Sewage works keep asking us for air to mix their sludge digesters. The tanks stand outdoors, far from any plant room. So I want a screw compressor that comes with its own air tank, walk-in house and slab, and runs unattended round the clock. One unit serves two digesters. Figure on 60 a year.

It has to give 0.9 m³ of free air a minute at 7.5 bar, and store at least 400 litres under pressure. Sites run from -30 to 40 °C, with 35 m/s gusts and 1 kPa of snow. The room must stay above freezing whether the machine runs or stands idle. One person does the service, the doors have to hold themselves open in an 18 m/s gust, and nobody may get a finger into anything that turns. The plot is 5 by 2.8 m with 3.5 m of height, and the ground takes 5 tonnes in all. Leave 0.65 m of hard standing clear along the back and one end for the pipe fitters. Power comes up from the ground along the front: 460 V three-phase, 60 Hz, 15 A at most, in 1 inch conduit, and 120/240 V, 30 A, in 3/4 inch. Air leaves through the back wall by a G1/2 port. There is a buried drain for the water.

We're a small sheet-metal and machine shop. Our longest brake folds 3 m, and we can't grind the profile of a screw rotor.

---

**What fifteen amps will compress**

The supply settles the motor. At 460 V, a 7.5 kW motor takes 12 A; with a cooling fan and controls that makes 12.8 A. The next size up would pass 15 A. So the air has to come from 7.5 kW.

I choose four male and six female lobes, both rotors 76 mm across and 110 long, on 60 mm centres. At 3742 rpm they sweep 1.21 m³ a minute. Allowing about 15% for leakage leaves 1.03 m³, which I estimate takes 7.3 kW at 8.6 bar.

Coupling the motor straight to the rotors would save the belts, but it fixes the speed at 3530 rpm and puts motor and air end in one long row. Two V-belts on pulleys of 106 and 100 mm let them lie side by side, and a change of pulley corrects the delivery if my leakage guess is off. At 8.6 bar the motor has only 0.2 kW left for more speed; beyond that, the pressure must come down toward 7.5 bar.

We can't grind the flanks, so they are milled and polished ductile iron, with 0.08 mm between the lobes. Seats, ends and tips are ordinary grinding. The tips get 0.06 mm to the bore. Injected oil seals and cools these gaps. An asymmetric profile keeps the leak path between neighbouring pockets small.

Roller bearings carry the radial load. Ball bearings take only thrust, because their seats are 0.6 mm oversize. The casings are sand-cast grey iron: the suction chamber lies behind the rotor bores, where a core reaches and a cutter doesn't. They meet metal to metal round an O-ring, so no gasket thickness enters the end gap of 0.1 mm, which is set by shims.

**Tank below, machine at waist height**

The receiver is 610 mm across and holds 454 litres. It could stand beside the compressor; the plot allows that. But it would take the floor where a person stands at the switchgear. I put it underneath, with a folded deck on two cradles. The deck is then 0.75 m above the slab and the machine's lid about 1.48 m.

At the 11 bar relief setting, the 3.5 mm shell sees 1.1 × 606 / (2 × 3.5) = 95 MPa. The dished heads see more, about 115 MPa with the knuckle's factor of 1.3. P355 pressure vessel steel allows 490 / 2.4 = 204 MPa, or 143 MPa at a weld rated 0.7, so both pass. The ports' reinforcement and an allowance for rust have still to be worked out.

Motor, air end and oil separator share one 4 mm subframe on four rubber mounts, so belts and steel pipes see no movement between them. Hoses cross to whatever stands still. Under load, a spring-loaded valve on the separator holds at least 4 bar in the sump, because sump pressure is what drives the oil round. The inlet throttle also acts as a check valve at every stop.

**A house we can fold**

A welded frame with cladding would need many cuts and outside fasteners. I prefer glued panels: a 1.27 mm 5052 skin with returned edges, timber studs and 38 mm of foam. Battens join them inside, so no screws show along the seams. The walls measure 3250 by 1480 mm. Their longest bends run upright, 2430 mm long, within the brake. One corner section serves all four corners, two of them turned over.

The roof is 3.6 m long, too long for the brake, so each slope is two sheets with a sealed cover over the joint. Purlins carry the snow. The worse one takes a strip 0.335 m wide over 1.6 m, which at 1 kPa is 107 N m, or about 27 MPa in a 56 mm channel.

Two side doors open the whole front of the machine, and an end door leads to the electrics. Each leaf has a slotted stay whose eye drops over a bush when the leaf is open. At 18 m/s a leaf catches about 430 N with a drag factor of 1.2. The stay's lever about the hinge is only 125 mm, so it carries 1.7 kN.

**Heat: too much, then too little**

A loaded machine gives off 7 to 8 kW. The oil and air cooler lies flat under the cabinet's roof, with its fan below. Its air rises through a 420 mm square duct into the attic and leaves by perforated gables and soffits. These have 0.27 m² of holes, so at the 0.38 m³/s I expect, the air leaves at 1.4 m/s. Fresh air enters by a hooded door with 0.09 m² of slots.

In winter that flow would freeze the room. Electric heat alone could not warm so much air, so a motorised flap in the duct turns part of it back into the room.

For standstill there are two 1500 W heaters. I estimate a loss of 4 kW at -34 °C with the room at 12 °C, or 87 W/K. Holding 0 °C at -30 °C outside then takes 2.6 kW. Much of the loss runs through the skins' folded edges, which cross the foam. That is the price of panels made on a brake.

**How much concrete**

A slab of 4040 × 2310 × 152 mm weighs 3.4 t. At 200 mm it would weigh 4.5 t, and with 0.64 t of house and machine it would break the 5 t limit. At 152 mm the 70 mm anchors still end above the mesh. Eleven brackets hold the walls down, each with an estimated 2.7 kN at 40 m/s.

**Making and buying**

At 60 a year nothing pays for press tools. Sheet parts are laser cut and folded, valve parts turned and milled (the inlet valve's body from a sand casting), and timber sawn and drilled in jigs. The door stops are lengths of one extrusion. I buy motor, bearings, belts, filters, hoses, fans, hinges, latches, heaters and switchgear.

The receiver is anchored first and the deck bolted on. The air end is built on the bench, then goes on with subframe, motor and separator. Cooler, starter, cabinet and duct follow. The walls go up round the machine, then the doors. The roof is built aside and lifted on, and its last screws go in from the room.

**Check against the brief**

- Air: 1.03 m³/min at 8.6 bar against 0.9 at 7.5. This is an estimate, to be tested; the milled flanks are the risk.
- Storage: met, 454 litres against 400.
- Current: 12.8 A by the ratings, met when running; the motor's direct start briefly takes several times as much. Does your 15 A limit cover the start too? Then a frequency converter must start the motor. It needs a line choke, or its own current could pass 15 A when running, and a deeper starter box. On the 120/240 V side, with the heaters on separate legs at 12.5 A each and 10 A at the receptacle, one leg carries about 23 A, or 29 A at the receptacle breaker's 16 A, against 30: also met.
- Plot: met with the doors shut, 4.20 × 2.46 m over roof end, slab and hoods, and 3.15 m high, against 5 × 2.8 m and 3.5 m. Missed with all doors open: the unit then takes 5.0 × 3.27 m. May the side doors swing 0.47 m past the plot's edge during service?
- Ground load: missed under full snow. The unit weighs 4.04 t, and 1 kPa on roof and slab (9.5 m²) adds 0.97 t, which makes 5.01 t. The slab must lose 70 mm at the back and the end, which saves 0.2 t with its snow and keeps your hard standing.
- Hard standing: met, 0.75 m at the back beside the air port and 0.73 m at the end, against 0.65.
- Heat: I expect oil at 96 °C on a 45 °C day, against a trip at 110 °C. To be tested.
- Frost: at least 7 kW against 2.6 kW when loaded, 3.0 kW against 2.6 kW when idle. Both to be tested; with one heater out, the room freezes on the coldest night, so a frost alarm to the works must be added.
- Snow: met at the purlins, by calculation, with 27 MPa against a yield of about 160; trusses and roof sheets are to be tested.
- Wind: to be tested at brackets and anchors.
- Open doors: to be tested. A gust that pushes a leaf shut pulls about 0.85 kN on each of three screws in the header's timber.
- Fingers: missed at the back of the belt drive. The belt guard's slots are 6 mm wide and 22 mm from the shaft, or 18 mm with a hand pushing on it; ISO 13857 asks 10 mm, so that is safe. Both fans have guards with gaps of 6 mm, and the blades 20 mm behind. Rings 11 mm apart would leave 9.5 mm at the door fan's rim and 12.5 mm at the cooler fan's, which coasts for longer than the cabinet's door takes to open. Through an open hatch a finger would reach the winter flap, whose edge pushes with about 12 N (5 N m over 0.4 m), so the hatch is cut as 6 mm slots, 18 mm before the flap. The light damper blades are fenced too: the intake's by 4 mm slots on the weather side and a slotted guard in the room, the exhaust's by a slotted screen across the hood's mouth. What all these slots cost in airflow has to be tested. The back of the belt drive relies on the locked cabinet. A switch on its door must stop the drive; its circuit has to be worked out together with the restart, and the drive's run-down has to be timed.
- Connections: met. Both conduits come up at the front, the air port is G1/2, and the condensate drains inside the heated room.
- Service: one person can do the routine work, where the heaviest lift is the separator's lid at about 7 kg. Changing the 50 kg motor needs a hoist, still to be designed. At most 0.5 m remains between the cabinet and the shut side doors. Most work is done with them open.
- Unattended running: missed after a power cut, when someone must press reset and start; otherwise to be tested. The controller must restart the machine itself when power returns, but never after a stop or a trip, with the cabinet open or with the oil below freezing; that circuit has to be worked out, and a sign must warn of the restart. Both condensate drains open by themselves, but the oil level shows only at a sight glass, so someone must look in until a level switch is fitted.

The model that follows doesn't have the door switch, the restart, the frost alarm, the level switch, the hoist or the smaller slab yet. These, the receiver's open calculations and your two answers hold up its release.

design.py (build123d, millimetres) builds the pieces and their assembly, and ends with product, the parts list, where each made piece names the folder of its shop programs. Its other words: bodies: what moves as one, the first standing still; joins: how the copies of a body hold; joints: a tree, each at 0 in the pose drawn; stops: copies that meet at the end of a range; loops: pins that close a linkage; couples: gears, screws, belts and cables; springs: their two ends; order: each copy with the way it comes from, and how far; show: about six seconds of the product at work; yearly: how many are made in a year; spec: the ratings, loads, sizes and flows of such a product; drives: what moves each axis; harnesses: wires and cables with their ends, holds and runs, cut to length; fills: oil, gas, sand, potting or vacuum in a vessel, not drawn; tolerances: datums, sizes and fits that matter, by piece. Part 1 of 8:

FILE: design.py
"""Enclosed rotary screw compressor: a 7.5 kW receiver-mounted package in an insulated aluminium house."""

from contextlib import contextmanager
from math import asin, cos, hypot, pi, radians, sin, sqrt, tan

from build123d import *


# ---- House -------------------------------------------------------------------------------------------
# A wall's frame has x to the right as seen from outside, y up from the pad and z outward.
LENGTH, WIDTH, WALL_H = 3250, 1480, 2430
PAD_L, PAD_W, PAD_H, PAD_EDGE, PAD_CHAMFER = 4040, 2310, 152, 40, 14
MESH_BAR, MESH_PITCH, MESH_BARS, MESH_Z, MESH_COVER, MESH_WELD, CHAIR = 10, 300, (13, 8), 55, 75, 1, (30, 14)  # under the anchors' tips
SKIN, SKIN_R, FOAM = 1.27, 4, 38  # the panels are folded along the grain, at three times their thickness
WALL_T, DOOR_T = SKIN + FOAM, 2 * SKIN + FOAM
CORNER_LONG, CORNER_SHORT, LEAF_W, OPENING_H = 270, 167, 914, 1970
END_DOOR_W, FAR_PANEL_W = WIDTH - 2 * CORNER_LONG, WIDTH - 2 * CORNER_SHORT
JAMB_RIGHT = LENGTH - CORNER_LONG
JAMB_LEFT = JAMB_RIGHT - 2 * LEAF_W
PANEL_W = JAMB_LEFT - CORNER_SHORT
FRONT = Plane((0, 0, PAD_H), (1, 0, 0), (0, -1, 0)).location
FAR = Plane((LENGTH, 0, PAD_H), (0, 1, 0), (1, 0, 0)).location
REAR = Plane((LENGTH, WIDTH, PAD_H), (-1, 0, 0), (0, 1, 0)).location
END = Plane((0, WIDTH, PAD_H), (0, -1, 0), (-1, 0, 0)).location
FLIP = Rot(0, 180, 0)

# Framing and what joins the panels
STUD_W, STUD_R, CORE_EDGE, ROUTER_R = 76, 5, 5.5, 6
STUD_AT, STUD_END, HEADER_CORE_AT = SKIN + STUD_W / 2, SKIN + STUD_W, SKIN + 2 * STUD_W
FOOT_SCREWS, MID_SCREWS, HEAD_SCREWS = (60, 100, 140), (668, 1276, 1914), (2080, 2380)
SOLE_H, CLIP_LEGS, CLIP_ROWS, CLIP_PITCH, CLIP_REACH = 12, (125, 50), (2330, HEAD_SCREWS[1]), 38, 30
JAMB_L, LINTEL_PITCH = MID_SCREWS[0] + MID_SCREWS[1], 280
JAMB_SCREWS = sorted({at for y in FOOT_SCREWS + MID_SCREWS for at in (y, JAMB_L - y)})
SEAM_SCREWS = (200, *MID_SCREWS, HEAD_SCREWS[1])
TRIM_T, TRIM_W, BATTEN_END = 3, 55, 25
STOP_LIP, STOP_STEP, GASKET_W, GASKET_H, GASKET_AT = 25, 7.3, 14, 8, 15
BRACKET_W, BRACKET_H, BRACKET_L, BRACKET_T, ANCHOR_AT, ANCHOR_D, ANCHOR_L = 44, 160, 65, 8, 32, 10, 70
SCREW_HOLE, SCREW_PILOT, SMALL_HOLE, SMALL_PILOT, RIVET_HOLE = 6, 4.2, 5.3, 3.7, 4.1

# Doors; a leaf's frame lies at the hinge side of its opening
HINGE_GAP, SILL_GAP, HEAD_GAP = 3, 10, 4
END_LEAF, SIDE_LEAF = END_DOOR_W - 5, LEAF_W - 2
HINGE_HEIGHTS, HINGE_OUT, HINGE_SEAT = (256, 1726), 28, 7
BASE_SCREWS = [(-9, 28), (9, 28), (0, -92)]
JAMB_HINGE_SCREWS = [(x, y + h) for x, y in BASE_SCREWS for h in HINGE_HEIGHTS]
STRAP_SCREWS = [(82, -26), (82, 26), (150, 0), (220, 0)]
HINGE_BLOCK, PULL_BLOCK, STAY_BLOCK = (200, 90), (56, 170), (300, 90)
FITTING_AT, PULL_AT, PULL_PITCH, PULL_OUT = 85, 1153, 118, 50
LATCH_AT, LATCH_CUT, LATCH_RIM, LATCH_SPINDLE, LATCH_OUT = 1916, (34, 80), 5, 20, 4.5
LEVER_W, LEVER_FROM, LEVER_L, LEVER_OUT = 28, 8, 47, 7  # the lever's lengths count from the spindle
LEVER_T, TONGUE_W, TONGUE_TAIL, LEVER_PIN, LEVER_PIN_Z, LEVER_LIFT, LATCH_TURN = 10, 10, 11, 4, -1, 50, 90
LATCH_WELL, FINGER_WELL, FINGER_GAP, LATCH_PLAY = 10, (26, 20), 10, 0.3
PAWL_L, PAWL_W, PAWL_T, PAWL_RAMP, PAWL_FLAT, SPINDLE_D, LATCH_DRAW = 19, 14, 8, 2, 6, 12, 1
ASTRAGAL_SCREWS = [31 + 238 * i for i in range(9)]
ASTRAGAL_FROM, ASTRAGAL_TO, THRESHOLD, THRESHOLD_ANCHOR = 25.5, 1943, (50, 25), (120, 28)
MEETING_SEAL, MEETING_RAMP, MEETING_WALL = (18, 5), 8, 1.25
DOOR_SWING = 100
STAY_AT, STAY_FRAME, STAY_DOOR, STAY_IN, STAY_T, STAY_PITCH, STAY_DROP = 1925, STUD_AT + STUD_W, 290, 75, 4, 36, 22
STAY_ROW = [(i - 2.5) * STAY_PITCH for i in range(6)]  # these screws share the 2.1 kN of a 20 m/s gust on the open leaf
HANGER_W, HANGER_RIB, HANGER_ROW, SHELF_PAST, PACKER_T = STUD_W, 30, (-16, 0, 16), 15, 12
ARM_W, ARM_T, ARM_PLAY, STAY_BOLT_HOLE = 32, 6, 0.3, 8.4
STAY_NECK, STAY_COLLAR, STAY_RIM = (12, ARM_T + 0.6), (18, ARM_T + 3.6), (26, ARM_T + 5.6)  # the bush's steps: diameter, end
STILE_TO = FITTING_AT - PULL_BLOCK[0] / 2

# Hoods: width, depth, height at the wall, foot and top of the front, place on the leaf, opening, its height in the hood,
# and the ends of the angles that its cheeks are riveted to
EXHAUST = dict(w=447, d=188, h=335, foot=100, top=264, at=(376, 827), opening=(357, 340), middle=143, angle=(10, 285))
INTAKE = dict(w=546, d=160, h=441, foot=107, top=378, at=(-397, 879), opening=(447, 420), middle=203, angle=(4, 300))
HOOD_UPSTAND, HOOD_HEEL, HOOD_TAB, HOOD_RIVET, SILL_W = 44, 52, 28, 17, 20
GRILLE_SLOTS, GRILLE_PITCH, GRILLE_SLOT = (66, 2), (6, 45), (4, 41)  # ISO 13857: slots of 4 at 2 or more from a blade
SCREEN_HALF, SCREEN_FOOT, SCREEN_TAB, BLADE_GUARD_H = 217, (-52, -30), 24, 105
FINGER_SLOT, FINGER_PITCH = (6, 34), (8.5, 38)  # ISO 13857: slots of 6 at 10 or more from the impeller
DAMPER_T, DAMPER_AXIS, DAMPER_ROD_D, DAMPER_LEG, DAMPER_MARGIN, BLADE_CURL = 2, 7.5, 4, 22, 20, 300
# Dampers: plate, length of its legs, rods, height and wall of a blade, height of a window, screws
DAMPER = dict(name="Damper", w=440, h=470, legs=420, rods=(-104, -2, 100, 202), blade=96, wall=0.5, window=86, screws=(300, 448))
FAN_SHUTTER = dict(name="Shutter", w=350, h=330, legs=330, rods=(-58, 40, 138), blade=90, wall=0.8, window=72, screws=(300, 312))

# Roof; its frame lies on top of the walls
ROOF = Pos(0, 0, PAD_H + WALL_H)
OTHER_END = Pos(LENGTH, WIDTH) * Rot(0, 0, 180)
OVERHANG, PITCH, FASCIA_DROP, EAVE, RAKE, SOFFIT = 190, 25, 30, 164, 50, 165
CAP_TOP, CAP_HALF, CAP_LIP, CAP_TAB, CAP_SCREWS = 568, 42, 14, (66, 361), (378, 433)
CAP_SPARE = 20  # an open pilot hole over each screw of the cap's tab
TRUSS_T, TRUSS_R, TRUSS_FLANGE, TRUSS_AT, CEILING_H, CEILING_FOAM, SEAM_H = 2, 4, 36, 12, 100, 76, 30
TRUSS_SCREWS = (TRUSS_AT + TRUSS_FLANGE / 2, LENGTH / 2 - TRUSS_FLANGE / 2)
FASCIA_FIRST, LOW_PITCH, MID_PITCH, LOW_ROW, MID_ROW, TRUSS_ROWS = CORNER_SHORT - STUD_AT, 241, 234, -20, 84, (52, 131)
RAKE_SCREWS, GABLE_SCREW = [48 + 213 * i for i in range(4)], (29, 35)
PURLIN_L, PURLIN_H, PURLIN_FLANGE, PURLIN_ROWS, PURLIN_SCREW = LENGTH / 2 - TRUSS_AT - 2 * TRUSS_T, 56, 30, (17, 39), 18
PURLINS_AT, SLOPE_SCREW, LIFT_BLOCK = (70, 400), 20, (25, 16)
JOINT_W, JOINT_DRIP, JOINT_ROWS = 80, 3, (SLOPE_SCREW, 620)
VENT_HOLE, VENT_PITCH, VENT_COLUMNS, VENT_FIELD, VENT_AT = (12, 15), (18.5, 23), 17, 333, 41

# Conduits and boxes on the front wall: x, y, z in its frame
RISER_D, RISER_AT, RISER_OUT, RISER_TOP, ELBOW_AT = 33.7, 868, 78, 1425, 1535  # ISO pipe for 1 inch conduit
FEED_D, FEED_AT, FEED_KICK, FEED_BEND, FEED_R = 26.9, 940, 450, 8, 150  # ISO pipe for 3/4 inch conduit
RISER_WALL, FEED_WALL = 3.2, 2.6
STRUT, STRUT_T, STRUT_L, STRUT_PITCH, CLAMP_EARS, STRUTS = 41, 2.5, 166, 130, 14.5, [(913, 1382), (926, 97)]
SWITCH_BOX, SWITCH_AT, OUTLET_BOX, OUTLET_AT, BOX_HUB = (124, 125, 68), (988, 882), (76, 130, 66), (995, 1066), 35
FEED_HUB, BOX_PITCH = 955, 64
BOARD_T, RAIL_T, RAIL_W, BOARD_MARGIN = 12, 5, 80, 20
DISCONNECT, DISCONNECT_AT = (190, 300, 110), (RISER_AT, 1480)
LOAD_CENTRE, LOAD_CENTRE_AT = (230, 320, 95), (SWITCH_AT[0], 1000)
THERMOSTAT, THERMOSTAT_AT = (76, 130, 70), (1078, 1790)
HEATER, HEATER_PITCH = (520, 170, 110), 550

NIPPLE_L = OUTLET_AT[1] - OUTLET_BOX[1] / 2 - SWITCH_AT[1] - SWITCH_BOX[1] / 2 + 16

# ---- Compressor ---------------------------------------------------------------------------
UNIT, AISLE, AISLE_DROP = Pos(2000, 880, PAD_H), 450, 650
G18, G14, G12, G34, G2 = (9.73, 0.907), (13.16, 1.337), (20.96, 1.814), (26.44, 1.814), (59.61, 2.309)  # ISO 228 pipe threads: diameter, pitch
STUD_L, PORT_L = {G14: 12, G12: 14, G34: 16}, {G14: 13, G12: 15, G34: 17}  # DIN 3852: length of a stud, and of the thread in its port

# Receiver of 454 litres
TANK_D, TANK_T, TANK_L, TANK_Z, HEAD_SKIRT, CROWN_R, KNUCKLE_R = 610, 3.5, 1346, 430, 25, 553, 106
HEAD_DEPTH = HEAD_SKIRT + CROWN_R - ((CROWN_R - KNUCKLE_R) ** 2 - (TANK_D / 2 - KNUCKLE_R) ** 2) ** 0.5
BOSS_D, BOSS_L, BOSS_OUT, INSPECTION_D, INSPECTION_AT = 34, 28, 20, 76, 500
DRAIN_OUT = BOSS_L - TANK_T + 0.5  # the drains' bosses end just under the shell's bore, so that it runs dry
SADDLE_W, SADDLE_T, SADDLE_FOOT, SADDLE_HOLES, FEET_AT, CRADLES_AT, CRADLE_RISE = 500, 4, 70, (40, 220), 480, (-200, 380), 322
SADDLE_ANCHORS = [Pos(i * (FEET_AT + SADDLE_HOLES[0]), j * SADDLE_HOLES[1], SADDLE_T) for i in (-1, 1) for j in (-1, 1)]

# Deck, cabinet and subframe
DECK_T, DECK_RIM, PANEL_T, PANEL_LIP, LINING, TOP_T = 2.5, 30, 1, 40, 15, 2
CABINET_FROM, CABINET_TO, CABINET_HALF, CABINET_H = -420, 600, 320, 720
TOP_Z = CABINET_H - PANEL_T + TOP_T  # the roof carries cooler, fan and duct
DECK = UNIT * Pos(0, 0, TANK_Z + CRADLE_RISE + DECK_T)
BACK_LINING, BACK_LINING_AT, ROOF_LINING, ROOF_LININGS_AT = (600, 600), (-155, 365), (220, 560), (-280, 465)
MOUNT_H, SUB_T, SUB_FROM, SUB_TO, SUB_HALF, SUB_RIM, MOUNT_IN = 40, 4, -385, 555, 190, 34, 30
SUB_Z = MOUNT_H + SUB_T
SUB = DECK * Pos(0, 0, SUB_Z)
SEAL_LIP, SEAL_W, SEAL_H, SEAL_GAP = 12, 10, 3, 2
LID_DEPTH, LID_LAP, BARREL_D, HINGE_FLAG, HINGE_HEEL, CAM_AT, PANEL_SWING, ROOF_RIM = 18, 10, 12, 15, 12, 45, 105, 25
CABINET_DOOR, STARTER = (CABINET_TO - CABINET_FROM + 2 * (PANEL_T - PANEL_LIP + LID_LAP), 686), (440, 560, 150)
STARTER_DOOR, STARTER_Z, DIN_RAILS, DIN_L = (STARTER[0] - 2 * (PANEL_LIP - LID_LAP), STARTER[1] - SEAL_W), 400, (140, -95), 330
CONTROLLER_AT, CONTROLLER_CUT, STOP_BUTTON_AT, RESET_AT = (135, 450), (138, 92), (190, 265), (250, 265)
HANDLE_PLATE, HANDLE_COUPLING, HANDLE_SLOT, SWITCH_SHAFT = 64, 20, (7, 8), 6
BEZEL, BEZEL_WALL, PCB, PCB_FACE, COVER_FLANGE, COVER_DEPTH = (168, 110, 12), 2.5, (128, 82, 1.6), -3, 3, 26
PCB_SCREWS, KEYS = [(-58, 35), (58, 35), (-40, -35), (40, -35), (0, -7)], [(20 * i - 50, -20) for i in range(6)]
DISPLAY, DISPLAY_AT, DISPLAY_HOLES, DISPLAY_VIEW, WINDOW = (80, 36, 12), (0, 18), (75, 31), (66, 17), (78, 29, 1.5)
CONTROLLER_WAYS = ["+24V", "GND", "RUN", "LOOP", "SUMP", "PROBE", "GND", "LOAD", "GND", "LOOP", "RECEIVER", "DRAIN", "GND", "READY"]
# Four weld screws of the end panel carry the starter: one nut on each holds the box, and a second the plate, which stands on the first.
WELD_SCREW_L, FLANGE_NUT_H, PLATE_T = 20, 6, 3
PLATE_FACE = PANEL_T + FLANGE_NUT_H + PLATE_T
RAIL_FACE = PLATE_FACE + 7.5
GUARD_FROM, GUARD_TO, GUARD_FACE, GUARD_BACK, GUARD_TOP, GUARD_T, GUARD_LIP = -320, 215, -300, -221, 225, 2, 30

# Drive: a NEMA 215T motor and two XPZ 1047 belts; seen from the pulleys, it turns counter-clockwise
MOTOR_X, MOTOR_Y, AXIS_H, MOTOR_FEET, MOTOR_BA, MOTOR_SHAFT, MOTOR_KEY = -214, -190, 133.35, (215.9, 177.8), 88.9, (34.925, 85.7), 7.94
MOTOR_RPM, MOTOR_PULLEY, ROTOR_PULLEY, BELT_CENTRES, BELT_Y, GROOVE_PITCH, TAKE_UP = 3530, 106, 100, 362, -240, 12, 15
# At 3742 rpm the rotors sweep 1.21 m3 a minute; at 8.6 bar that takes 7.3 kW at the motor.
MOTOR_ON_SUB = Pos(MOTOR_X, MOTOR_Y, AXIS_H) * Rot(90, 0, 0)
JACK_X, JACK_H, JACK_L, MOTOR_KEY_SEAT, SET_SCREW_L = MOTOR_X + 170, 14, 80, 4.43, 8

# Air end; z runs along the male rotor from its discharge face to the pulley, y is up
AIREND_Y = -34
AIREND_ON_SUB = Pos(MOTOR_X + BELT_CENTRES, AIREND_Y, AXIS_H) * Rot(90, 0, 0)
MALE_LOBES, FEMALE_LOBES, ROTOR_CENTRES, LOBE_R, CREST_R, LIP_R, ROTOR_L, WRAP = 4, 6, 60, 14, 3, 2, 110, 300
MALE_PITCH_R = ROTOR_CENTRES * MALE_LOBES / (MALE_LOBES + FEMALE_LOBES)
FEMALE_PITCH_R = ROTOR_CENTRES - MALE_PITCH_R
LOBE_GAP, TIP_GAP, END_GAP, SUCTION_GAP = 0.08, 0.06, 0.1, 0.3  # the end gap is that under gas thrust; the bearings' play closes it by 0.07 at most
WAVE_H, THRUST_RELIEF, RING_OVERHANG, SEAL_WALL, SEAL_L = 2, 0.6, 2, 4, 7
CASING_L, CASING_R, CASING_FLANGE_R, COVER_R, COVER_T, SUCTION_SEAT, DISCHARGE_L, DISCHARGE_SEAT = 155, 50, 66, 47, 14, 135, 70, -38
# axis, tip diameter, neck, bearing (bore, outside, width), locknut (outside, width, pitch)
MALE = dict(x=0, d=2 * (MALE_PITCH_R + LOBE_R), neck=31, bearing=(25, 52, 15), nut=(38, 7, 1.5))
FEMALE = dict(x=ROTOR_CENTRES, d=2 * (FEMALE_PITCH_R + LIP_R), neck=26, bearing=(20, 47, 14), nut=(32, 6, 1))
MIDDLE = ROTOR_CENTRES / 2
FLANGE_SCREWS = [(-56, 0), (ROTOR_CENTRES + 56, 0), *[(x, y) for x in (0, ROTOR_CENTRES) for y in (-56, 56)]]
END_SCREWS = [(-38, 0), (ROTOR_CENTRES + 36, 12), *[(x, y) for x in (0, ROTOR_CENTRES) for y in (-38, 38)]]
DOWELS, GALLERY, GALLERY_D, OIL_RETURN, OUTLET = [(MIDDLE, 57), (-40, -40)], (102, -22), 7, (MIDDLE, 21), (MIDDLE, -38.5)
INLET_Z, INLET_PAD, INLET_D, INLET_FLANGE, INLET_SCREWS, FOOT_DROP, FOOT_HOLES = 100, 80, 44, (116, 66), (96, 40), 75, (80, 72)
DRAFT, CAST_R, CAST_STOCK, GASKET_T, GASKET_FREE, SHIM_T, FLANGE_T, SPOT_D = 1.5, 3, 3, 0.5, 0.6, 1, 14, 15
SEAL_END, SHAFT_D, PULLEY_Z, OUTLET_END, OUTLET_D = 182, 24, AIREND_Y - BELT_Y, -96, 19
SUCTION_R, SUCTION_DEPTH, SUCTION_HUB, SUCTION_CLOSES = 35, 16, 5, 280  # the flutes fill until the male has turned so far from the mesh
SEAT_PRESS, SEAL_SLEEVE, SHAFT_HOLE, METERING, METERING_END = 0.01, (30, 38.5), 33, (1.5, 0.8), (88, -15)
JET, JET_BORE, JET_SEAT = (4, 5), 0.6, 13  # the scavenge jet lets 2% of the air go back with the oil
DOWEL_SLIP = 6.02  # the dowels are pressed into the rotor casing and slide in the discharge casing
CASING_RING, GROOVE_W, GROOVE_R, GROOVE_LAND = (132, 2), 3, 45, 5  # the casings meet metal to metal, round an O-ring
PEDESTAL_W, PEDESTAL_L, PEDESTAL_FOOT = 130, 120, 34

# Inlet valve; z runs along its rod
VALVE_RISE, VALVE_D, VALVE_SEAT, VALVE_JOINT, VALVE_CAP, VALVE_STROKE, VALVE_BORE, VALVE_CIRCLE = 62, 80, -38, 45, 95, 12, 40, 69
VALVE_CAP_T, CAP_RECESS, ORIFICE_D, ORIFICE_AT, BLOW_DOWN_Z, BLOW_DOWN_BORE, BLOW_DOWN_REACH = 20, (30, 1), 1.5, 12, 9, 5, 29

# Separator, minimum pressure valve and oil manifold
SEPARATOR_AT, SEPARATOR_D, SEPARATOR_T, SEPARATOR_H, BASE_W, BASE_T, BASE_HOLES = (440, 20), 168, 4, 400, 200, 10, 168
LID_D, RING_T, RING_BORE, LID_T, LID_CIRCLE, ELEMENT_T = 240, 14, 108, 16, 205, 3
SKIRT, SWIRL_L, SWIRL_AT, SWIRL_D, WET_PORTS_Z = (110.3, 114.3, 135), 45, 33, 16, 360
TUBE_STAY, TUBE_STAY_Z, TUBE_TIES = (84, 20, 3), 350, (54, 74)
LID_TOP = SEPARATOR_H + RING_T + ELEMENT_T + LID_T
LID_PORTS = {"scavenge": (-18, 31), "pilot": (18, 31)}
MPV_SEAT, MPV_PORT, MPV_SIDE, MPV_H, MPV_BORE, MPV_STROKE, MPV_RING = 12, 26, 32, 62, 26, 6, 24
MPV_W, MPV_BACK, MPV_PILOT, MPV_SCREWS, MPV_THREAD_L = 64, 20, (23.9, 10), [(x, y) for x in (-25, 25) for y in (-25, 13)], 10
MPV_THROAT, MPV_PISTON, MPV_SPRING = 18, 20, (12, 17)  # piston and seat are alike, so the sump keeps 4 to 4.5 bar whatever the receiver holds
POPPET_D, POPPET_SEAL, POPPET_RECESS, POPPET_POCKET, POPPET_SPRING = 22, (4.2, 20, 2), 1.6, (5.5, 18), (4, 5, 17)
CAP_THREAD, CAP_FLATS, CAP_NECK, RELIEF, RING_SQUEEZED = (30, 1.5), 36, 28, 3, 1.6
RING_LEAD, RING_LEAD_ANGLE = 1.2, 20  # ISO 3601-2: the lead-in of a bore that squeezes an O-ring
RING_FLARE = RING_LEAD * tan(radians(RING_LEAD_ANGLE))
MANIFOLD, HOT_PORT, COOL_PORT, FILTER_AT, MANIFOLD_SCREWS, SLEEVE_D, SLEEVE_STROKE = (170, 80, 66), 55, 18, -45, [(36, -28), (36, 28)], 24, 8
MANIFOLD_SHIM, MANIFOLD_HOLE, FILTER_GASKET = 2, 10, (62, 71)  # the shims are peeled to suit the welded boss; W 712 spin-on filter
OIL_BOSS_Z = MANIFOLD_SHIM + MANIFOLD[2] / 2
SLEEVE_TRAVEL = SLEEVE_STROKE + 3  # the wax goes on swelling up to the trip at 110 C
STOP_VALVE_L, STOP_SEAT, STOP_BORE, STOP_BALL, STOP_LIFT = 24, 8, 8, 10, 5  # it opens at 0.5 bar; the oil's head at rest is under 0.05
BALL_SEATED = STOP_SEAT + sqrt(STOP_BALL ** 2 - STOP_BORE ** 2) / 2

# Cooler, fans, duct and lines
COOLER_X, COOLER_Z, CORE_L, CORE_H, TUBE_T, FIN_H, FIN_PITCH, FIN_T, OIL_TUBES, AIR_TUBES = 100, 676, 400, 65, 6, 16, 2, 0.2, 13, 5
FIN_WALLS, TUBE_PITCH, HEADER, HEADER_T, SIDE_BAR = CORE_L // FIN_PITCH - 1, TUBE_T + FIN_H, (44, 82), 8, 12
# With 0.38 m3/s of air the core sheds the oil's 5.8 kW at 48 K over that air: 96 C on a day of 45 C.
TUBE_WALL, TUBE_PORTS, PORT_PITCH, HEADER_END = 1.4, 25, 2.5, 6
CORE_HALF = ((OIL_TUBES + AIR_TUBES) * TUBE_PITCH + FIN_H) / 2
SHROUD_Z, COOLER_FAN_D, COOLER_FAN_SCREWS, EXHAUST_FAN_D, DUCT_W = 570, 330, (340, 340), 280, 420
CABINET_TOP = DECK.position.Z + TOP_Z
CONNECTOR_L, CONNECTOR_LAP, CONNECTOR_T, CLINCH_HOLE = 150, 40, 1, 8.7
HATCH, FLAP, FLAP_AT, FLAP_OFF, FLAP_SWING, FLAP_PLAY = (41, 9), (408, 390, 20), 520, 14, 90, 0.7  # the hatch: columns and rows of finger slots
FLAP_SHAFT, FLAP_JOURNAL, FLAP_RUN, FLAP_FLAT, BUSH_HOLE, BUSH_FLANGE = 16, 12, 0.1, (5, 20), 15, (22, 2)
ACTUATOR, ACTUATOR_HUB, ACTUATOR_SCREW_AT, ACTUATOR_LEAD = (-22, 94, 33, 48), (30, 61), 55, 40  # ends, half width, height; diameter, height
CEILING_VENT = (LENGTH - UNIT.position.X - COOLER_X, WIDTH - UNIT.position.Y)
TUBE_SIZES = {"Discharge pipe": (66, 22, 18), "Oil pipe": (30, 12, 9)}  # bend radius, diameter, bore
HOSE_D, HOSE_BORE, HOSE_R, FERRULE, NIPPLE_HEX, TUBE_STOP, OUTLET_X = 20, 12.7, 60, 14, 18, 10, -1110
AIR_PORT = (LENGTH - UNIT.position.X - OUTLET_X, TANK_Z, BOSS_D + 1)
FLOOR_DRAIN, STANDPIPE, STANDPIPE_HOLE, SOCKET_H = Pos(2780, 1150, PAD_H), (21.3, 16), 22, 34  # in the heated room, to the buried drain
OIL_ELBOW, OIL_DRAIN_Y, WING_L = (-24, 26), -270, 45
OIL_OUTLET, DRAIN_LUG, HOSE_HOLE = (610, -355), (50, 4), 36  # a hose's crimped ends, 31.2 across corners, pass its holes


# Wiring
POWER_CABLE, FAN_CABLE, SIGNAL_CABLE, SMALL_TUBE, LOOM_D, DOOR_LOOM_D, FEED_BUNDLE = 9.6, 6.4, 5.1, 6, 16, 14, 14
GLANDS = {POWER_CABLE: (20, 24, 28), FAN_CABLE: (16, 19, 25), SIGNAL_CABLE: (12, 15, 22)}  # thread, flats, height
TIE_MOUNT, ENTRY_Z, TWIN_PITCH, ISOLATOR_AT, FEED_ENTRY = (22, 5), 32, 16, 70, 55
POST_W, POST_T, POST_LEGS, POST_PITCH, POST_FOOT, POST_TIES = 70, 2, (20, 40), 48, 16, (300, 560, 820)
FEED_LANE, HEATER_LANE = (DISCONNECT_AT[0] + FEED_ENTRY, UNIT.position.Y - ISOLATOR_AT), (DISCONNECT_AT[0] - DISCONNECT[0] / 2 - 50, WIDTH - 180)
STRIP_AT, STRIP_PITCH, GLAND_ROW, TRUNKS, TRUNK_SIDE, PLATE_STUD, DOOR_STUD = -48, 7, -245, (245, 30, -210), 190, (-160, 225), (290, 335)
BOX_STUD, FLOOR_STUD, DECK_STUD, CEILING_STUD = (-TRUNK_SIDE, 100), (-455, -150), (-380, -130), (RISER_AT - 55, 160)
DRIVE_STUDS = (260, 155), (390, 230)  # on the subframe and on the deck, for the bond across the rubber mounts
# the cables of the terminal strip, four ways to each: size, and whether it leaves by the floor of the box
FIELD_CABLES = {"sump": (SIGNAL_CABLE, False), "probe": (SIGNAL_CABLE, False), "solenoid": (SIGNAL_CABLE, False),
                "receiver": (SIGNAL_CABLE, True), "drain": (SIGNAL_CABLE, True), "motor": (POWER_CABLE, False), "fan": (FAN_CABLE, False)}

# ---- Features ----------------------------------------------------------------------------------------
CUT = Mode.SUBTRACT
X, Y, Z = Vector(1, 0, 0), Vector(0, 1, 0), Vector(0, 0, 1)
ALONG_X, ALONG_Y = Plane((0, 0, 0), Y, X), Plane((0, 0, 0), X, Y)
COARSE = {4: 0.7, 5: 0.8, 6: 1, 8: 1.25, 10: 1.5}


def facing(point, way):
    """A place whose z axis points along way."""
    return Plane(point, Y if abs(Vector(way).X) > 0.9 else X, way).location


def way_of(place, way=Z):
    return (place * Pos(way)).position - place.position


def corners(w, h, x=0, y=0, z=0):
    return [Pos(x + i * w / 2, y + j * h / 2, z) for i in (-1, 1) for j in (-1, 1)]


def each(frame, places):
    return [frame * place for place in places]


def oblong(x0, x1, y0, y1):
    """Corners counter-clockwise; the edges are bottom, right, top, left."""
    (x0, x1), (y0, y1) = sorted((x0, x1)), sorted((y0, y1))
    return [(x0, y0), (x1, y0), (x1, y1), (x0, y1)]


def outline(points, on=Plane.XY):
    """A sketch through corners (x, y) or (x, y, radius)."""
    if sum(a[0] * b[1] - b[0] * a[1] for a, b in zip(points, points[1:] + points[:1])) < 0:
        points = points[::-1]
    with BuildSketch(on) as sketch:
        Polygon(*[p[:2] for p in points], align=None)
        for x, y, radius in [p for p in points if len(p) == 3 and p[2]]:
            fillet(sketch.vertices().sort_by_distance((x, y))[0], radius)
    return sketch.sketch


def prism(points, z0, z1, on=Plane.XY, mode=Mode.ADD):
    extrude(outline(points, on.offset(z0)), z1 - z0, dir=on.z_dir, mode=mode)


def block(x0, x1, y0, y1, z0, z1, r=0, on=Plane.XY, mode=Mode.ADD):
    prism([(*p, r) for p in oblong(x0, x1, y0, y1)], z0, z1, on, mode)


def pad(w, h, z0, z1, r=0, at=(0, 0), on=Plane.XY, mode=Mode.ADD):
    block(at[0] - w / 2, at[0] + w / 2, at[1] - h / 2, at[1] + h / 2, z0, z1, r, on, mode)


def boss(d, z0, z1, at=(0, 0), on=Plane.XY, mode=Mode.ADD, bore=0):
    with BuildSketch(on.offset(z0)) as sketch:
        with Locations(at):
            Circle(d / 2)
            if bore:
                Circle(bore / 2, mode=CUT)
    extrude(sketch.sketch, z1 - z0, dir=on.z_dir, mode=mode)


def hexagon(flats, z0, z1, on=Plane.XY, mode=Mode.ADD):
    with BuildSketch(on.offset(z0)) as sketch:
        RegularPolygon(flats / 2, 6, major_radius=False)
    extrude(sketch.sketch, z1 - z0, dir=on.z_dir, mode=mode)


def turned(profile, on=Plane.XY, mode=Mode.ADD):
    """Revolves corners (radius, z) about the plane's z axis."""
    revolve(outline(profile, Plane(on.origin, on.x_dir, -on.y_dir)), Axis(on.origin, on.z_dir), mode=mode)


def stepped(start, steps, on=Plane.XY, mode=Mode.ADD, bore=0):
    """A shaft or bore from start through steps (diameter, end)."""
    profile = [(bore / 2, start)]
    for d, end in steps:
        profile += [(d / 2, profile[-1][1]), (d / 2, end)]
    turned(profile + [(bore / 2, steps[-1][1])], on, mode)


def drill(places, d, depth, lead=0):
    """Holes down each place's z axis, begun lead above it."""
    if places:
        with Locations(*[place * Pos(0, 0, lead) for place in places]):
            Cylinder(d / 2, depth + lead, align=(Align.CENTER, Align.CENTER, Align.MAX), mode=CUT)


def tap_drill(d, pitch):
    return round((d - pitch) * 20 + 0.01) / 20 if d > 12 or d % 1 else round(d - pitch + 0.01, 1)


def tap(places, d, depth, pitch=None, lead=0):
    """Blind threads; the core hole goes two pitches further."""
    pitch = pitch or COARSE[d]
    drill(places, d, depth, lead)
    drill(places, tap_drill(d, pitch), depth + 2 * pitch)


def lead_in(place, d, width=1, length=None):
    length = length or width
    turned([(0, 0), (d / 2 + width, 0), (d / 2, -length), (0, -length)], Plane(place), CUT)


def perforate(hole, pitch, count, fields, depth, on=Plane.XY):
    """Grids of punched openings about the points in fields, from the plane down."""
    with Locations(*[on.location * Pos(*field) for field in fields]):
        with GridLocations(*pitch, *count):
            Box(*hole, 2 * depth + 0.2, mode=CUT)


def ticks(place, radius, length, count):
    """A dial's scale, engraved over three quarters of a turn; its middle lies toward +y."""
    with Locations(place):
        with PolarLocations(radius, count, -45, 270, endpoint=True):
            Box(length, 0.6, 0.6, mode=CUT)


def left_of(a, b):
    run = hypot(b[0] - a[0], b[1] - a[1])
    return (a[1] - b[1]) / run, (b[0] - a[0]) / run


def moved_corner(point, n, by_n, m, by_m):
    """Where two edges meet after each has moved along its normal."""
    turn = n[0] * m[1] - n[1] * m[0]
    return point[0] + (by_n * m[1] - by_m * n[1]) / turn, point[1] + (by_m * n[0] - by_n * m[0]) / turn


def bent(points, t, r=None):
    """The section of a sheet that lies left of the line through points, bent to inside radius r."""
    r, normals = r or t, [left_of(a, b) for a, b in zip(points, points[1:])]
    near, far = [points[0]], [(points[0][0] + t * normals[0][0], points[0][1] + t * normals[0][1])]
    for point, n, m in zip(points[1:], normals, normals[1:]):
        leftward = n[0] * m[1] > n[1] * m[0]
        near.append((*point, r + t * leftward))
        far.append((*moved_corner(point, n, t, m, t), r + t * (not leftward)))
    return near + [points[-1], (points[-1][0] + t * normals[-1][0], points[-1][1] + t * normals[-1][1])] + far[::-1]


def flange(a, b, leg, t, on=Plane.XY, r=None):
    """Folds a leg down from the edge a-b of a sheet that lies under the plane, left of that edge."""
    start, end, r = on.from_local_coords(a), on.from_local_coords(b), r or t
    along = (end - start).normalized()
    with BuildSketch(Plane(start, along.cross(on.z_dir), -along)) as section:
        with Locations((0, -r - t)):
            Circle(r + t)
            Circle(r, mode=CUT)
            Rectangle(r + t, r + t, align=Align.MIN, mode=Mode.INTERSECT)
        with Locations((r, -leg)):
            Rectangle(t, leg - r - t, align=Align.MIN)
    extrude(section.sketch, (end - start).length, dir=along)


def tray(points, t, legs, on=Plane.XY, r=None):
    """A sheet under the plane, to outside sizes, with a leg folded down from each edge that has one."""
    count = len(points)
    normals = [left_of(points[i], points[(i + 1) % count]) for i in range(count)]
    inset = [(t + (r or t)) * bool(leg) for leg in legs]
    web = [moved_corner(points[i], normals[i - 1], inset[i - 1], normals[i], inset[i]) for i in range(count)]
    prism(web, -t, 0, on)
    for i, leg in enumerate(legs):
        if leg:
            a, b = Vector(web[i]), Vector(web[(i + 1) % count])
            relief = (b - a).normalized() * t
            flange(a + relief * bool(legs[i - 1]), b - relief * bool(legs[(i + 1) % count]), leg, t, on, r)


def pipe(points, radius, d, bore):
    """A tube along straight runs and bends of one radius."""
    with BuildLine() as path:
        FilletPolyline(*points, radius=radius)
    with BuildSketch(Plane(points[0], z_dir=Vector(points[1]) - Vector(points[0]))) as section:
        Circle(d / 2)
        Circle(bore / 2, mode=CUT)
    sweep(section.sketch, path.wire())


def casing(size, wall=1.5, r=5):
    """The shut, hollow box of an electrical unit, with its back on z = 0."""
    pad(size[0], size[1], 0, size[2], r)
    pad(size[0] - 2 * wall, size[1] - 2 * wall, wall, size[2] - wall, r - wall, mode=CUT)


# ---- Standard parts ----------------------------------------------------------------------------------
HEX_HEAD = {6: (10, 4), 8: (13, 5.3), 10: (16, 6.4)}
CAP_HEAD = {4: (7, 3), 5: (8.5, 4), 6: (10, 5), 8: (13, 6)}
PAN_HEAD = {4: (8, 3.1)}
FLANGE_HEAD = {5: (11.8, 8, 5.4), 6: (14.2, 10, 6.6)}  # flange, flats, height
NUT_H, LOCK_WASHER_T = {6: 5.2, 10: 8.4}, 0.5
LOCK_NUT = {6: (4, 6), 8: (6.8, 9.2)}  # height of the hexagon, and in all
WELD_NUT = {5: (9, 4.2), 6: (10, 5), 8: (14, 6.5)}


def make_tapping_screw(d, length, blunt=False):
    """blunt: form F, where a hand can meet the tip."""
    with BuildPart() as part:
        turned([(0, -length), ((0.35 if blunt else 0.1) * d, -length), (d / 2, 0.8 * d - length), (d / 2, 0), (0.95 * d, 0),
                (0.95 * d, 0.48 * d), (0.63 * d, 0.83 * d), (0, 0.83 * d)])
    return part.part


def make_pan_screw(d, length):
    head, height = PAN_HEAD[d]
    with BuildPart() as part:
        turned([(0, -length), (d / 2, -length), (d / 2, 0), (head / 2, 0), (head / 2, 0.45 * height), (0.3 * head, height), (0, height)])
    return part.part


def make_sealing_screw():
    with BuildPart() as part:
        turned([(0, -16), (4, -16), (4, 0), (7, 0), (7, 1), (4, 4.4), (0, 4.4)])
        hexagon(5, 1.8, 4.4, mode=CUT)
    return part.part


def make_hex_bolt(d, length):
    flats, head = HEX_HEAD[d]
    with BuildPart() as part:
        boss(d, -length, 0)
        hexagon(flats, 0, head)
    return part.part


def make_cap_screw(d, length):
    head, key = CAP_HEAD[d]
    with BuildPart() as part:
        stepped(-length, [(d, 0), (head, d)])
        hexagon(key, 0.45 * d, d, mode=CUT)
    return part.part


def make_nut(d):
    with BuildPart() as part:
        hexagon(HEX_HEAD[d][0], 0, NUT_H[d])
        boss(d, 0, NUT_H[d], mode=CUT)
    return part.part


def make_lock_nut(d):
    flats, (body, height) = HEX_HEAD[d][0], LOCK_NUT[d]
    with BuildPart() as part:
        hexagon(flats, 0, body)
        turned([(0, body), (0.47 * flats, body), (0.4 * flats, height), (0, height)])
        boss(d, 0, height, mode=CUT)
    return part.part


def make_eyebolt():
    with BuildPart() as part:
        turned([(0, -13), (4, -13), (4, 0), (10, 0), (10, 4), (6, 6), (0, 6)])
        with Locations(Pos(0, 0, 18) * Rot(90, 0, 0)):
            Torus(14, 3.9)
    return part.part


def make_ring(bore, d, length):
    with BuildPart() as part:
        boss(d, 0, length, bore=bore)
    return part.part


def make_rivet():
    grip = 2 * SKIN
    with BuildPart() as part:
        turned([(0, 2.4), (2, 1.8), (3.5, 0), (2, 0), (2, -grip), (3.5, -grip), (2, -grip - 1.8), (0, -grip - 2.4)])
    return part.part


def make_anchor():
    with BuildPart() as part:
        stepped(-ANCHOR_L, [(ANCHOR_D, 0), (22, 2)])
        hexagon(15, 2, 9)
    return part.part


def make_weld_nut(d):
    side, height = WELD_NUT[d]
    with BuildPart() as part:
        pad(side, side, 0, height)
        boss(d, 0, height, mode=CUT)
    return part.part


def make_clinch_nut():
    with BuildPart() as part:
        stepped(-0.9, [(CLINCH_HOLE, 0), (11, 4)], bore=6)
    return part.part


def make_flange_bolt(d, length):
    rim, flats, height = FLANGE_HEAD[d]
    with BuildPart() as part:
        stepped(-length, [(d, 0), (rim, 1.1)])
        hexagon(flats, 1.1, height)
    return part.part


def make_flange_nut():
    rim, flats, _ = FLANGE_HEAD[6]
    with BuildPart() as part:
        boss(rim, 0, 1.1)
        hexagon(flats, 1.1, FLANGE_NUT_H)
        boss(6, 0, FLANGE_NUT_H, mode=CUT)
    return part.part


def make_weld_screw():
    with BuildPart() as part:
        stepped(-WELD_SCREW_L, [(6, 0), (14, 2.2)])
    return part.part


# ---- Walls -------------------------------------------------------------------------------------------
SEAMS = [FRONT * Pos(CORNER_SHORT), FAR * Pos(CORNER_SHORT), FAR * Pos(WIDTH - CORNER_SHORT),
         *[REAR * Pos(CORNER_LONG + i * LEAF_W) for i in range(3)], REAR * Pos(LENGTH - CORNER_SHORT)]
OPENINGS = {"End": (END * Pos(CORNER_LONG), END_DOOR_W), "Side": (FRONT * Pos(JAMB_LEFT), 2 * LEAF_W)}
LOW_SCREWS = [x for i in range(7) for x in (FASCIA_FIRST + i * LOW_PITCH, LENGTH - FASCIA_FIRST - i * LOW_PITCH)]


def inside(x, y, depth=WALL_T + TRIM_T):
    """A place on the room side of a wall."""
    return Pos(x, y, -depth) * FLIP


CLIP_SEAMS = {"End": [END * Pos(x) for x in (CORNER_LONG, WIDTH - CORNER_LONG)], "Far": SEAMS[1:3]}
ROOF_CLIPS = {wall: [seam * inside(0, WALL_H) for seam in seams] for wall, seams in CLIP_SEAMS.items()}
CLIP_WALL_SCREWS = [Pos(side * STUD_AT, y - WALL_H, TRIM_T) for side in (-1, 1) for y in CLIP_ROWS]
CLIP_ROOF_SCREWS = [facing((i * CLIP_PITCH, -TRIM_T, CLIP_REACH), -Y) for i in (-1, 0, 1)]
FLOOR_BRACKETS = [seam * inside(STUD_AT, 0, WALL_T) for seam in SEAMS]
FLOOR_BRACKETS += [frame * inside(x, 0) for frame, w in OPENINGS.values() for x in (-STUD_AT, w + STUD_AT)]
WALL_ANCHORS = [place * facing((0, BRACKET_T, ANCHOR_AT), Y) for place in FLOOR_BRACKETS]
SILL_ANCHORS = [frame * facing((x, TRIM_T, -WALL_T - STOP_STEP - THRESHOLD_ANCHOR[1]), Y)
                for frame, w in OPENINGS.values() for x in (THRESHOLD_ANCHOR[0], w / 2, w - THRESHOLD_ANCHOR[0])]


def lintel_screws(width):
    """Evenly along the head stop."""
    spaces = round((width - 2 * FITTING_AT) / LINTEL_PITCH)
    return [FITTING_AT + i * (width - 2 * FITTING_AT) / spaces for i in range(spaces + 1)]


MESH_AT = Pos(PAD_L / 2 - PAD_EDGE, PAD_W / 2 - PAD_EDGE, MESH_Z)


def make_reinforcing_mesh():
    """Two layers of bars, welded where they cross, on chairs that stand on the ground"""
    with BuildPart() as part:
        with GridLocations(0, MESH_PITCH, 1, MESH_BARS[1]):
            Cylinder(MESH_BAR / 2, PAD_L - 2 * MESH_COVER, rotation=(0, 90, 0))
        with Locations((0, 0, MESH_BAR - MESH_WELD)):
            with GridLocations(MESH_PITCH, 0, MESH_BARS[0], 1):
                Cylinder(MESH_BAR / 2, PAD_W - 2 * MESH_COVER, rotation=(90, 0, 0))
        with Locations((0, 0, -MESH_Z / 2)):
            with GridLocations(3 * MESH_PITCH, 5 * MESH_PITCH, 4, 2):
                Cone(CHAIR[0] / 2, CHAIR[1] / 2, MESH_Z)
    return part.part


def make_pad(drilled=True):
    mesh = MESH_AT * make_reinforcing_mesh()
    with BuildPart() as part:
        block(-PAD_EDGE, PAD_L - PAD_EDGE, -PAD_EDGE, PAD_W - PAD_EDGE, 0, PAD_H)
        chamfer(part.edges().group_by(Axis.Z)[-1], PAD_CHAMFER)
        add(mesh, mode=CUT)
        if drilled:
            drill(WALL_ANCHORS + SILL_ANCHORS + each(UNIT, SADDLE_ANCHORS), ANCHOR_D - 2, ANCHOR_L + 10)
            drill([FLOOR_DRAIN], STANDPIPE_HOLE, PAD_H)
    return part.part


def make_corner_skin(long_leg_under_fascia=False, turned_over=False, hinged=False):
    """One section serves all corners, two of them turned over. The short leg butts against the next panel without a return"""
    def height(y):
        return WALL_H - y if turned_over else y

    top = height(WALL_H + LOW_ROW)
    with BuildPart() as part:
        prism(bent([(WALL_T, CORNER_LONG), (0, CORNER_LONG), (0, 0), (CORNER_SHORT, 0)], SKIN, SKIN_R), 0, WALL_H, ALONG_Y)
        drill([facing((0, top, -FASCIA_FIRST), -X) if long_leg_under_fascia else Pos(FASCIA_FIRST, top)], SCREW_PILOT, SKIN)
        drill([facing((0, height(y), STUD_AT + x - CORNER_LONG), -X) for x, y in JAMB_HINGE_SCREWS if hinged], SCREW_HOLE, SKIN)
    return part.part


def make_wall_skin(start, width, fascia=True, holes=()):
    """The panel that begins at start along its wall; holes are (x, y, d) in the wall's frame."""
    with BuildPart() as part:
        tray(oblong(0, width, 0, WALL_H), SKIN, (0, WALL_T, 0, WALL_T), r=SKIN_R)
        drill([Pos(x - start, WALL_H + LOW_ROW) for x in LOW_SCREWS if fascia and start < x < start + width], SCREW_PILOT, SKIN)
        for x, y, d in holes:
            drill([Pos(x - start, y)], d, SKIN)
    return part.part


STRUT_SCREWS = [(x + side * STRUT_PITCH / 2, y) for x, y in STRUTS for side in (-1, 1)]
BOX_SCREWS = [(x, y + side * BOX_PITCH / 2) for x, y in (SWITCH_AT, OUTLET_AT) for side in (-1, 1)]
FRONT_PORTS = [(RISER_AT, ELBOW_AT, RISER_D + 0.6), (*SWITCH_AT, FEED_D + 0.6)]
FRONT_HOLES = FRONT_PORTS + [(*p, SCREW_PILOT) for p in STRUT_SCREWS + BOX_SCREWS]
FRONT_HOLES += [(JAMB_LEFT - STUD_AT + x, y, SCREW_HOLE) for x, y in JAMB_HINGE_SCREWS]


def make_core(width, height=WALL_H, start=0, holes=()):
    """Glass-faced polyisocyanurate board"""
    with BuildPart() as part:
        block(0, int(width), SOLE_H * (height == WALL_H), int(height), -FOAM, 0)
        for x, y, d in holes:
            drill([Pos(x - start, y)], d, FOAM)
    return part.part


def make_sole(width):
    """Bedded in sealant on the pad and in the skin, it shuts the panel's foot and keeps studs and foam off the wet concrete"""
    with BuildPart() as part:
        block(SKIN, width - SKIN, SKIN, WALL_T, 0, SOLE_H, STUD_R, ALONG_Y)
    return part.part

def make_corner_sole():
    with BuildPart() as part:
        prism([(SKIN, SKIN, STUD_R), (CORNER_SHORT, SKIN), (CORNER_SHORT, WALL_T), (WALL_T, WALL_T, STUD_R), (WALL_T, CORNER_LONG - SKIN),
               (SKIN, CORNER_LONG - SKIN, STUD_R)], 0, SOLE_H, ALONG_Y)
    return part.part


def make_stud(hinged=False):
    with BuildPart() as part:
        block(-STUD_W / 2, STUD_W / 2, 0, FOAM, SOLE_H, WALL_H, STUD_R, ALONG_Y)
        drill([Pos(0, y) for y in sorted({*FOOT_SCREWS, *SEAM_SCREWS, *HEAD_SCREWS, *CLIP_ROWS, WALL_H + LOW_ROW})], SMALL_PILOT, FOAM)
        drill([Pos(x, y) for x, y in JAMB_HINGE_SCREWS if hinged], SMALL_PILOT, FOAM)
    return part.part


def make_header_stud():
    """Two stand at each end of a header: the outer takes the batten, the inner the stay's hanger and a screw of the fascia."""
    foot, inner = OPENING_H + STUD_END, JAMB_RIGHT - STAY_FRAME
    with BuildPart() as part:
        block(-STUD_W / 2, STUD_W / 2, 0, FOAM, 0, WALL_H - foot, STUD_R, ALONG_Y)
        drill(each(Pos(0, STAY_AT - foot, -STAY_T), HANGER_SCREWS) + [Pos(0, CLIP_ROWS[0] - foot)], SMALL_PILOT, FOAM)
        drill([Pos(x - inner, WALL_H + LOW_ROW - foot) for x in LOW_SCREWS if abs(x - inner) < STUD_W / 2], SMALL_PILOT, FOAM)
    return part.part


def make_lintel(width):
    with BuildPart() as part:
        block(-STUD_W / 2, STUD_W / 2, -FOAM, 0, CORE_EDGE, width - CORE_EDGE, STUD_R, ALONG_X)
        drill([Pos(x) for x in lintel_screws(width)], SMALL_PILOT, FOAM)
    return part.part


def make_header_skin(start, width, fascia):
    height = WALL_H - OPENING_H
    with BuildPart() as part:
        tray(oblong(0, width, 0, height), SKIN, (WALL_T, WALL_T, 0, WALL_T), r=SKIN_R)
        drill([Pos(x - start, height + LOW_ROW) for x in LOW_SCREWS if fascia and start < x < start + width], SCREW_PILOT, SKIN)
    return part.part


def make_batten(screws, clipped=False):
    with BuildPart() as part:
        block(-TRIM_W, TRIM_W, -BATTEN_END, screws[-1] - screws[0] + BATTEN_END, -TRIM_T, 0, 3)
        drill([Pos(x, y - screws[0]) for x in (-STUD_AT, STUD_AT) for y in screws + CLIP_ROWS[:clipped]], SCREW_HOLE, TRIM_T)
    return part.part


def make_roof_clip():
    """Two on each end wall take the 3.3 kN that a side wind of 40 m/s puts into that end of the ceiling"""
    with BuildPart() as part:
        prism(bent([(-CLIP_LEGS[0], 0), (0, 0), (0, CLIP_LEGS[1])], TRIM_T, 4.5), -TRIM_W, TRIM_W, ALONG_X)
        drill(CLIP_WALL_SCREWS + CLIP_ROOF_SCREWS, SCREW_HOLE, TRIM_T)
    return part.part


def make_floor_bracket():
    """Holds its stud down with 2.7 kN, in a wind of 40 m/s"""
    t = BRACKET_T
    with BuildPart() as part:
        prism([(0, 0), (BRACKET_H, 0), (BRACKET_H, t), (t, t), (t, BRACKET_L), (0, BRACKET_L)], -BRACKET_W / 2, BRACKET_W / 2, ALONG_X)
        drill([Pos(0, y, t) for y in FOOT_SCREWS], SCREW_HOLE, t)
        drill([facing((0, t, ANCHOR_AT), Y)], ANCHOR_D + 2, t)
    return part.part


def make_door_stop(length, screws, hole=SCREW_HOLE):
    """One extrusion for jambs, heads and astragal: the leg lies at +x, the lip reaches over the opening."""
    with BuildPart() as part:
        prism([(TRIM_W, 0), (TRIM_W, TRIM_T), (TRIM_T, TRIM_T, 1), (TRIM_T, STOP_STEP + TRIM_T, 2), (-STOP_LIP, STOP_STEP + TRIM_T, 1),
               (-STOP_LIP, STOP_STEP), (0, STOP_STEP, 1), (0, 0, 1)], 0, length, ALONG_Y)
        drill([Pos(STUD_AT, y) for y in screws], hole, TRIM_T)
    return part.part


def between_stops(width):
    return width - 2 * STOP_LIP - 1


def make_threshold(width):
    """An angle bedded on the pad, which carries the gasket across the foot of the opening"""
    (deep, high), half = THRESHOLD, between_stops(width) / 2
    with BuildPart() as part:
        prism([(0, 0), (high, 0), (high, TRIM_T), (TRIM_T, TRIM_T), (TRIM_T, deep), (0, deep)], -half, half, ALONG_X)
        drill([facing((side * (width / 2 - THRESHOLD_ANCHOR[0]), TRIM_T, THRESHOLD_ANCHOR[1]), Y) for side in (-1, 0, 1)], ANCHOR_D + 2, TRIM_T)
    return part.part


def make_gasket(length, height=GASKET_H):
    """A hollow D section, which the shut leaf squeezes by a quarter"""
    with BuildPart() as part:
        prism([(-GASKET_W / 2, 0), (GASKET_W / 2, 0), (GASKET_W / 2, -height, 4), (-GASKET_W / 2, -height, 4)], 0, length, ALONG_Y)
        pad(GASKET_W - 4, height - 3.5, 0, length, 1.5, (0, -height / 2), ALONG_Y, CUT)
    return part.part


def make_meeting_gasket():
    """A hollow wedge on the right leaf's edge. It fills the gap between the leaves, so that the sill and head gaskets bear all along"""
    (w, h), wall, length = MEETING_SEAL, MEETING_WALL, OPENING_H - HEAD_GAP - SILL_GAP
    with BuildPart() as part:
        prism([(0, 0), (w, 0), (w, -wall), (w - MEETING_RAMP, -h, 4), (0, -h, 0.5)], 0, length, ALONG_Y)
        block(wall, w - MEETING_RAMP, -wall, wall - h, 0, length, 1, ALONG_Y, CUT)
    return part.part


# ---- Doors -------------------------------------------------------------------------------------------
# name: frame, hand (the way the leaf runs from its hinges), free edge, hood
LEAVES = {"End": (END * Pos(CORNER_LONG), 1, END_LEAF, None),
          "Right": (FRONT * Pos(JAMB_RIGHT), -1, SIDE_LEAF, INTAKE),
          "Left": (FRONT * Pos(JAMB_LEFT), 1, SIDE_LEAF, EXHAUST)}
SIDEWAYS, CORE_TOP = Plane((0, 0, 0), Z, -X), OPENING_H - HEAD_GAP - CORE_EDGE


def leaf_outline(name, inset=0):
    _, hand, edge, _ = LEAVES[name]
    return oblong(hand * (HINGE_GAP + inset), hand * (edge - inset), SILL_GAP + inset, OPENING_H - HEAD_GAP - inset)


def fitting_x(name):
    return LEAVES[name][1] * (LEAVES[name][2] - FITTING_AT)


def vent_centre(hood):
    return hood["at"][0], hood["at"][1] + hood["middle"]


def strap_screws(hand, z=0):
    return [Pos(hand * (x - STUD_AT), h + y, z) for h in HINGE_HEIGHTS for x, y in STRAP_SCREWS]


def hood_rivets(hood):
    """On the leaf (x, y): upstand, angles. On a cheek (z, y): tabs, angles."""
    w, d, h, top = hood["w"], hood["d"], hood["h"], hood["top"]
    low, high = hood["angle"]
    upstand = [((i - 1.5) * (w - 45) / 3, h + HOOD_UPSTAND / 2) for i in range(4)]
    angles = [(side * (w / 2 - SKIN - HOOD_RIVET), y) for side in (-1, 1) for y in (low + 50, high - 50)]
    tabs = [(z, h - (h - top) * z / d - HOOD_RIVET - 2) for z in (22, d - 48)] + [(d - HOOD_RIVET, y) for y in (hood["foot"] + 20, top - 40)]
    return upstand, angles, tabs, [(HOOD_RIVET, y) for y in (low + 20, (low + high) / 2, high - 20)]


SILL_AT = (INTAKE["at"][0], vent_centre(INTAKE)[1] - INTAKE["opening"][1] / 2 - SILL_W / 2)
SILL_RIVETS = [Pos(x, 0, SKIN) for x in (-205, 0, 205)]
# In the exhaust hood's frame: the screen's rivets on the leaf, and on the hood's front
SCREEN_RIVETS = [[Pos(x, y, z) for x in (-150, 0, 150)] for y, z in ((SCREEN_FOOT[0] + 10, SKIN), (EXHAUST["foot"] + 14, EXHAUST["d"]))]
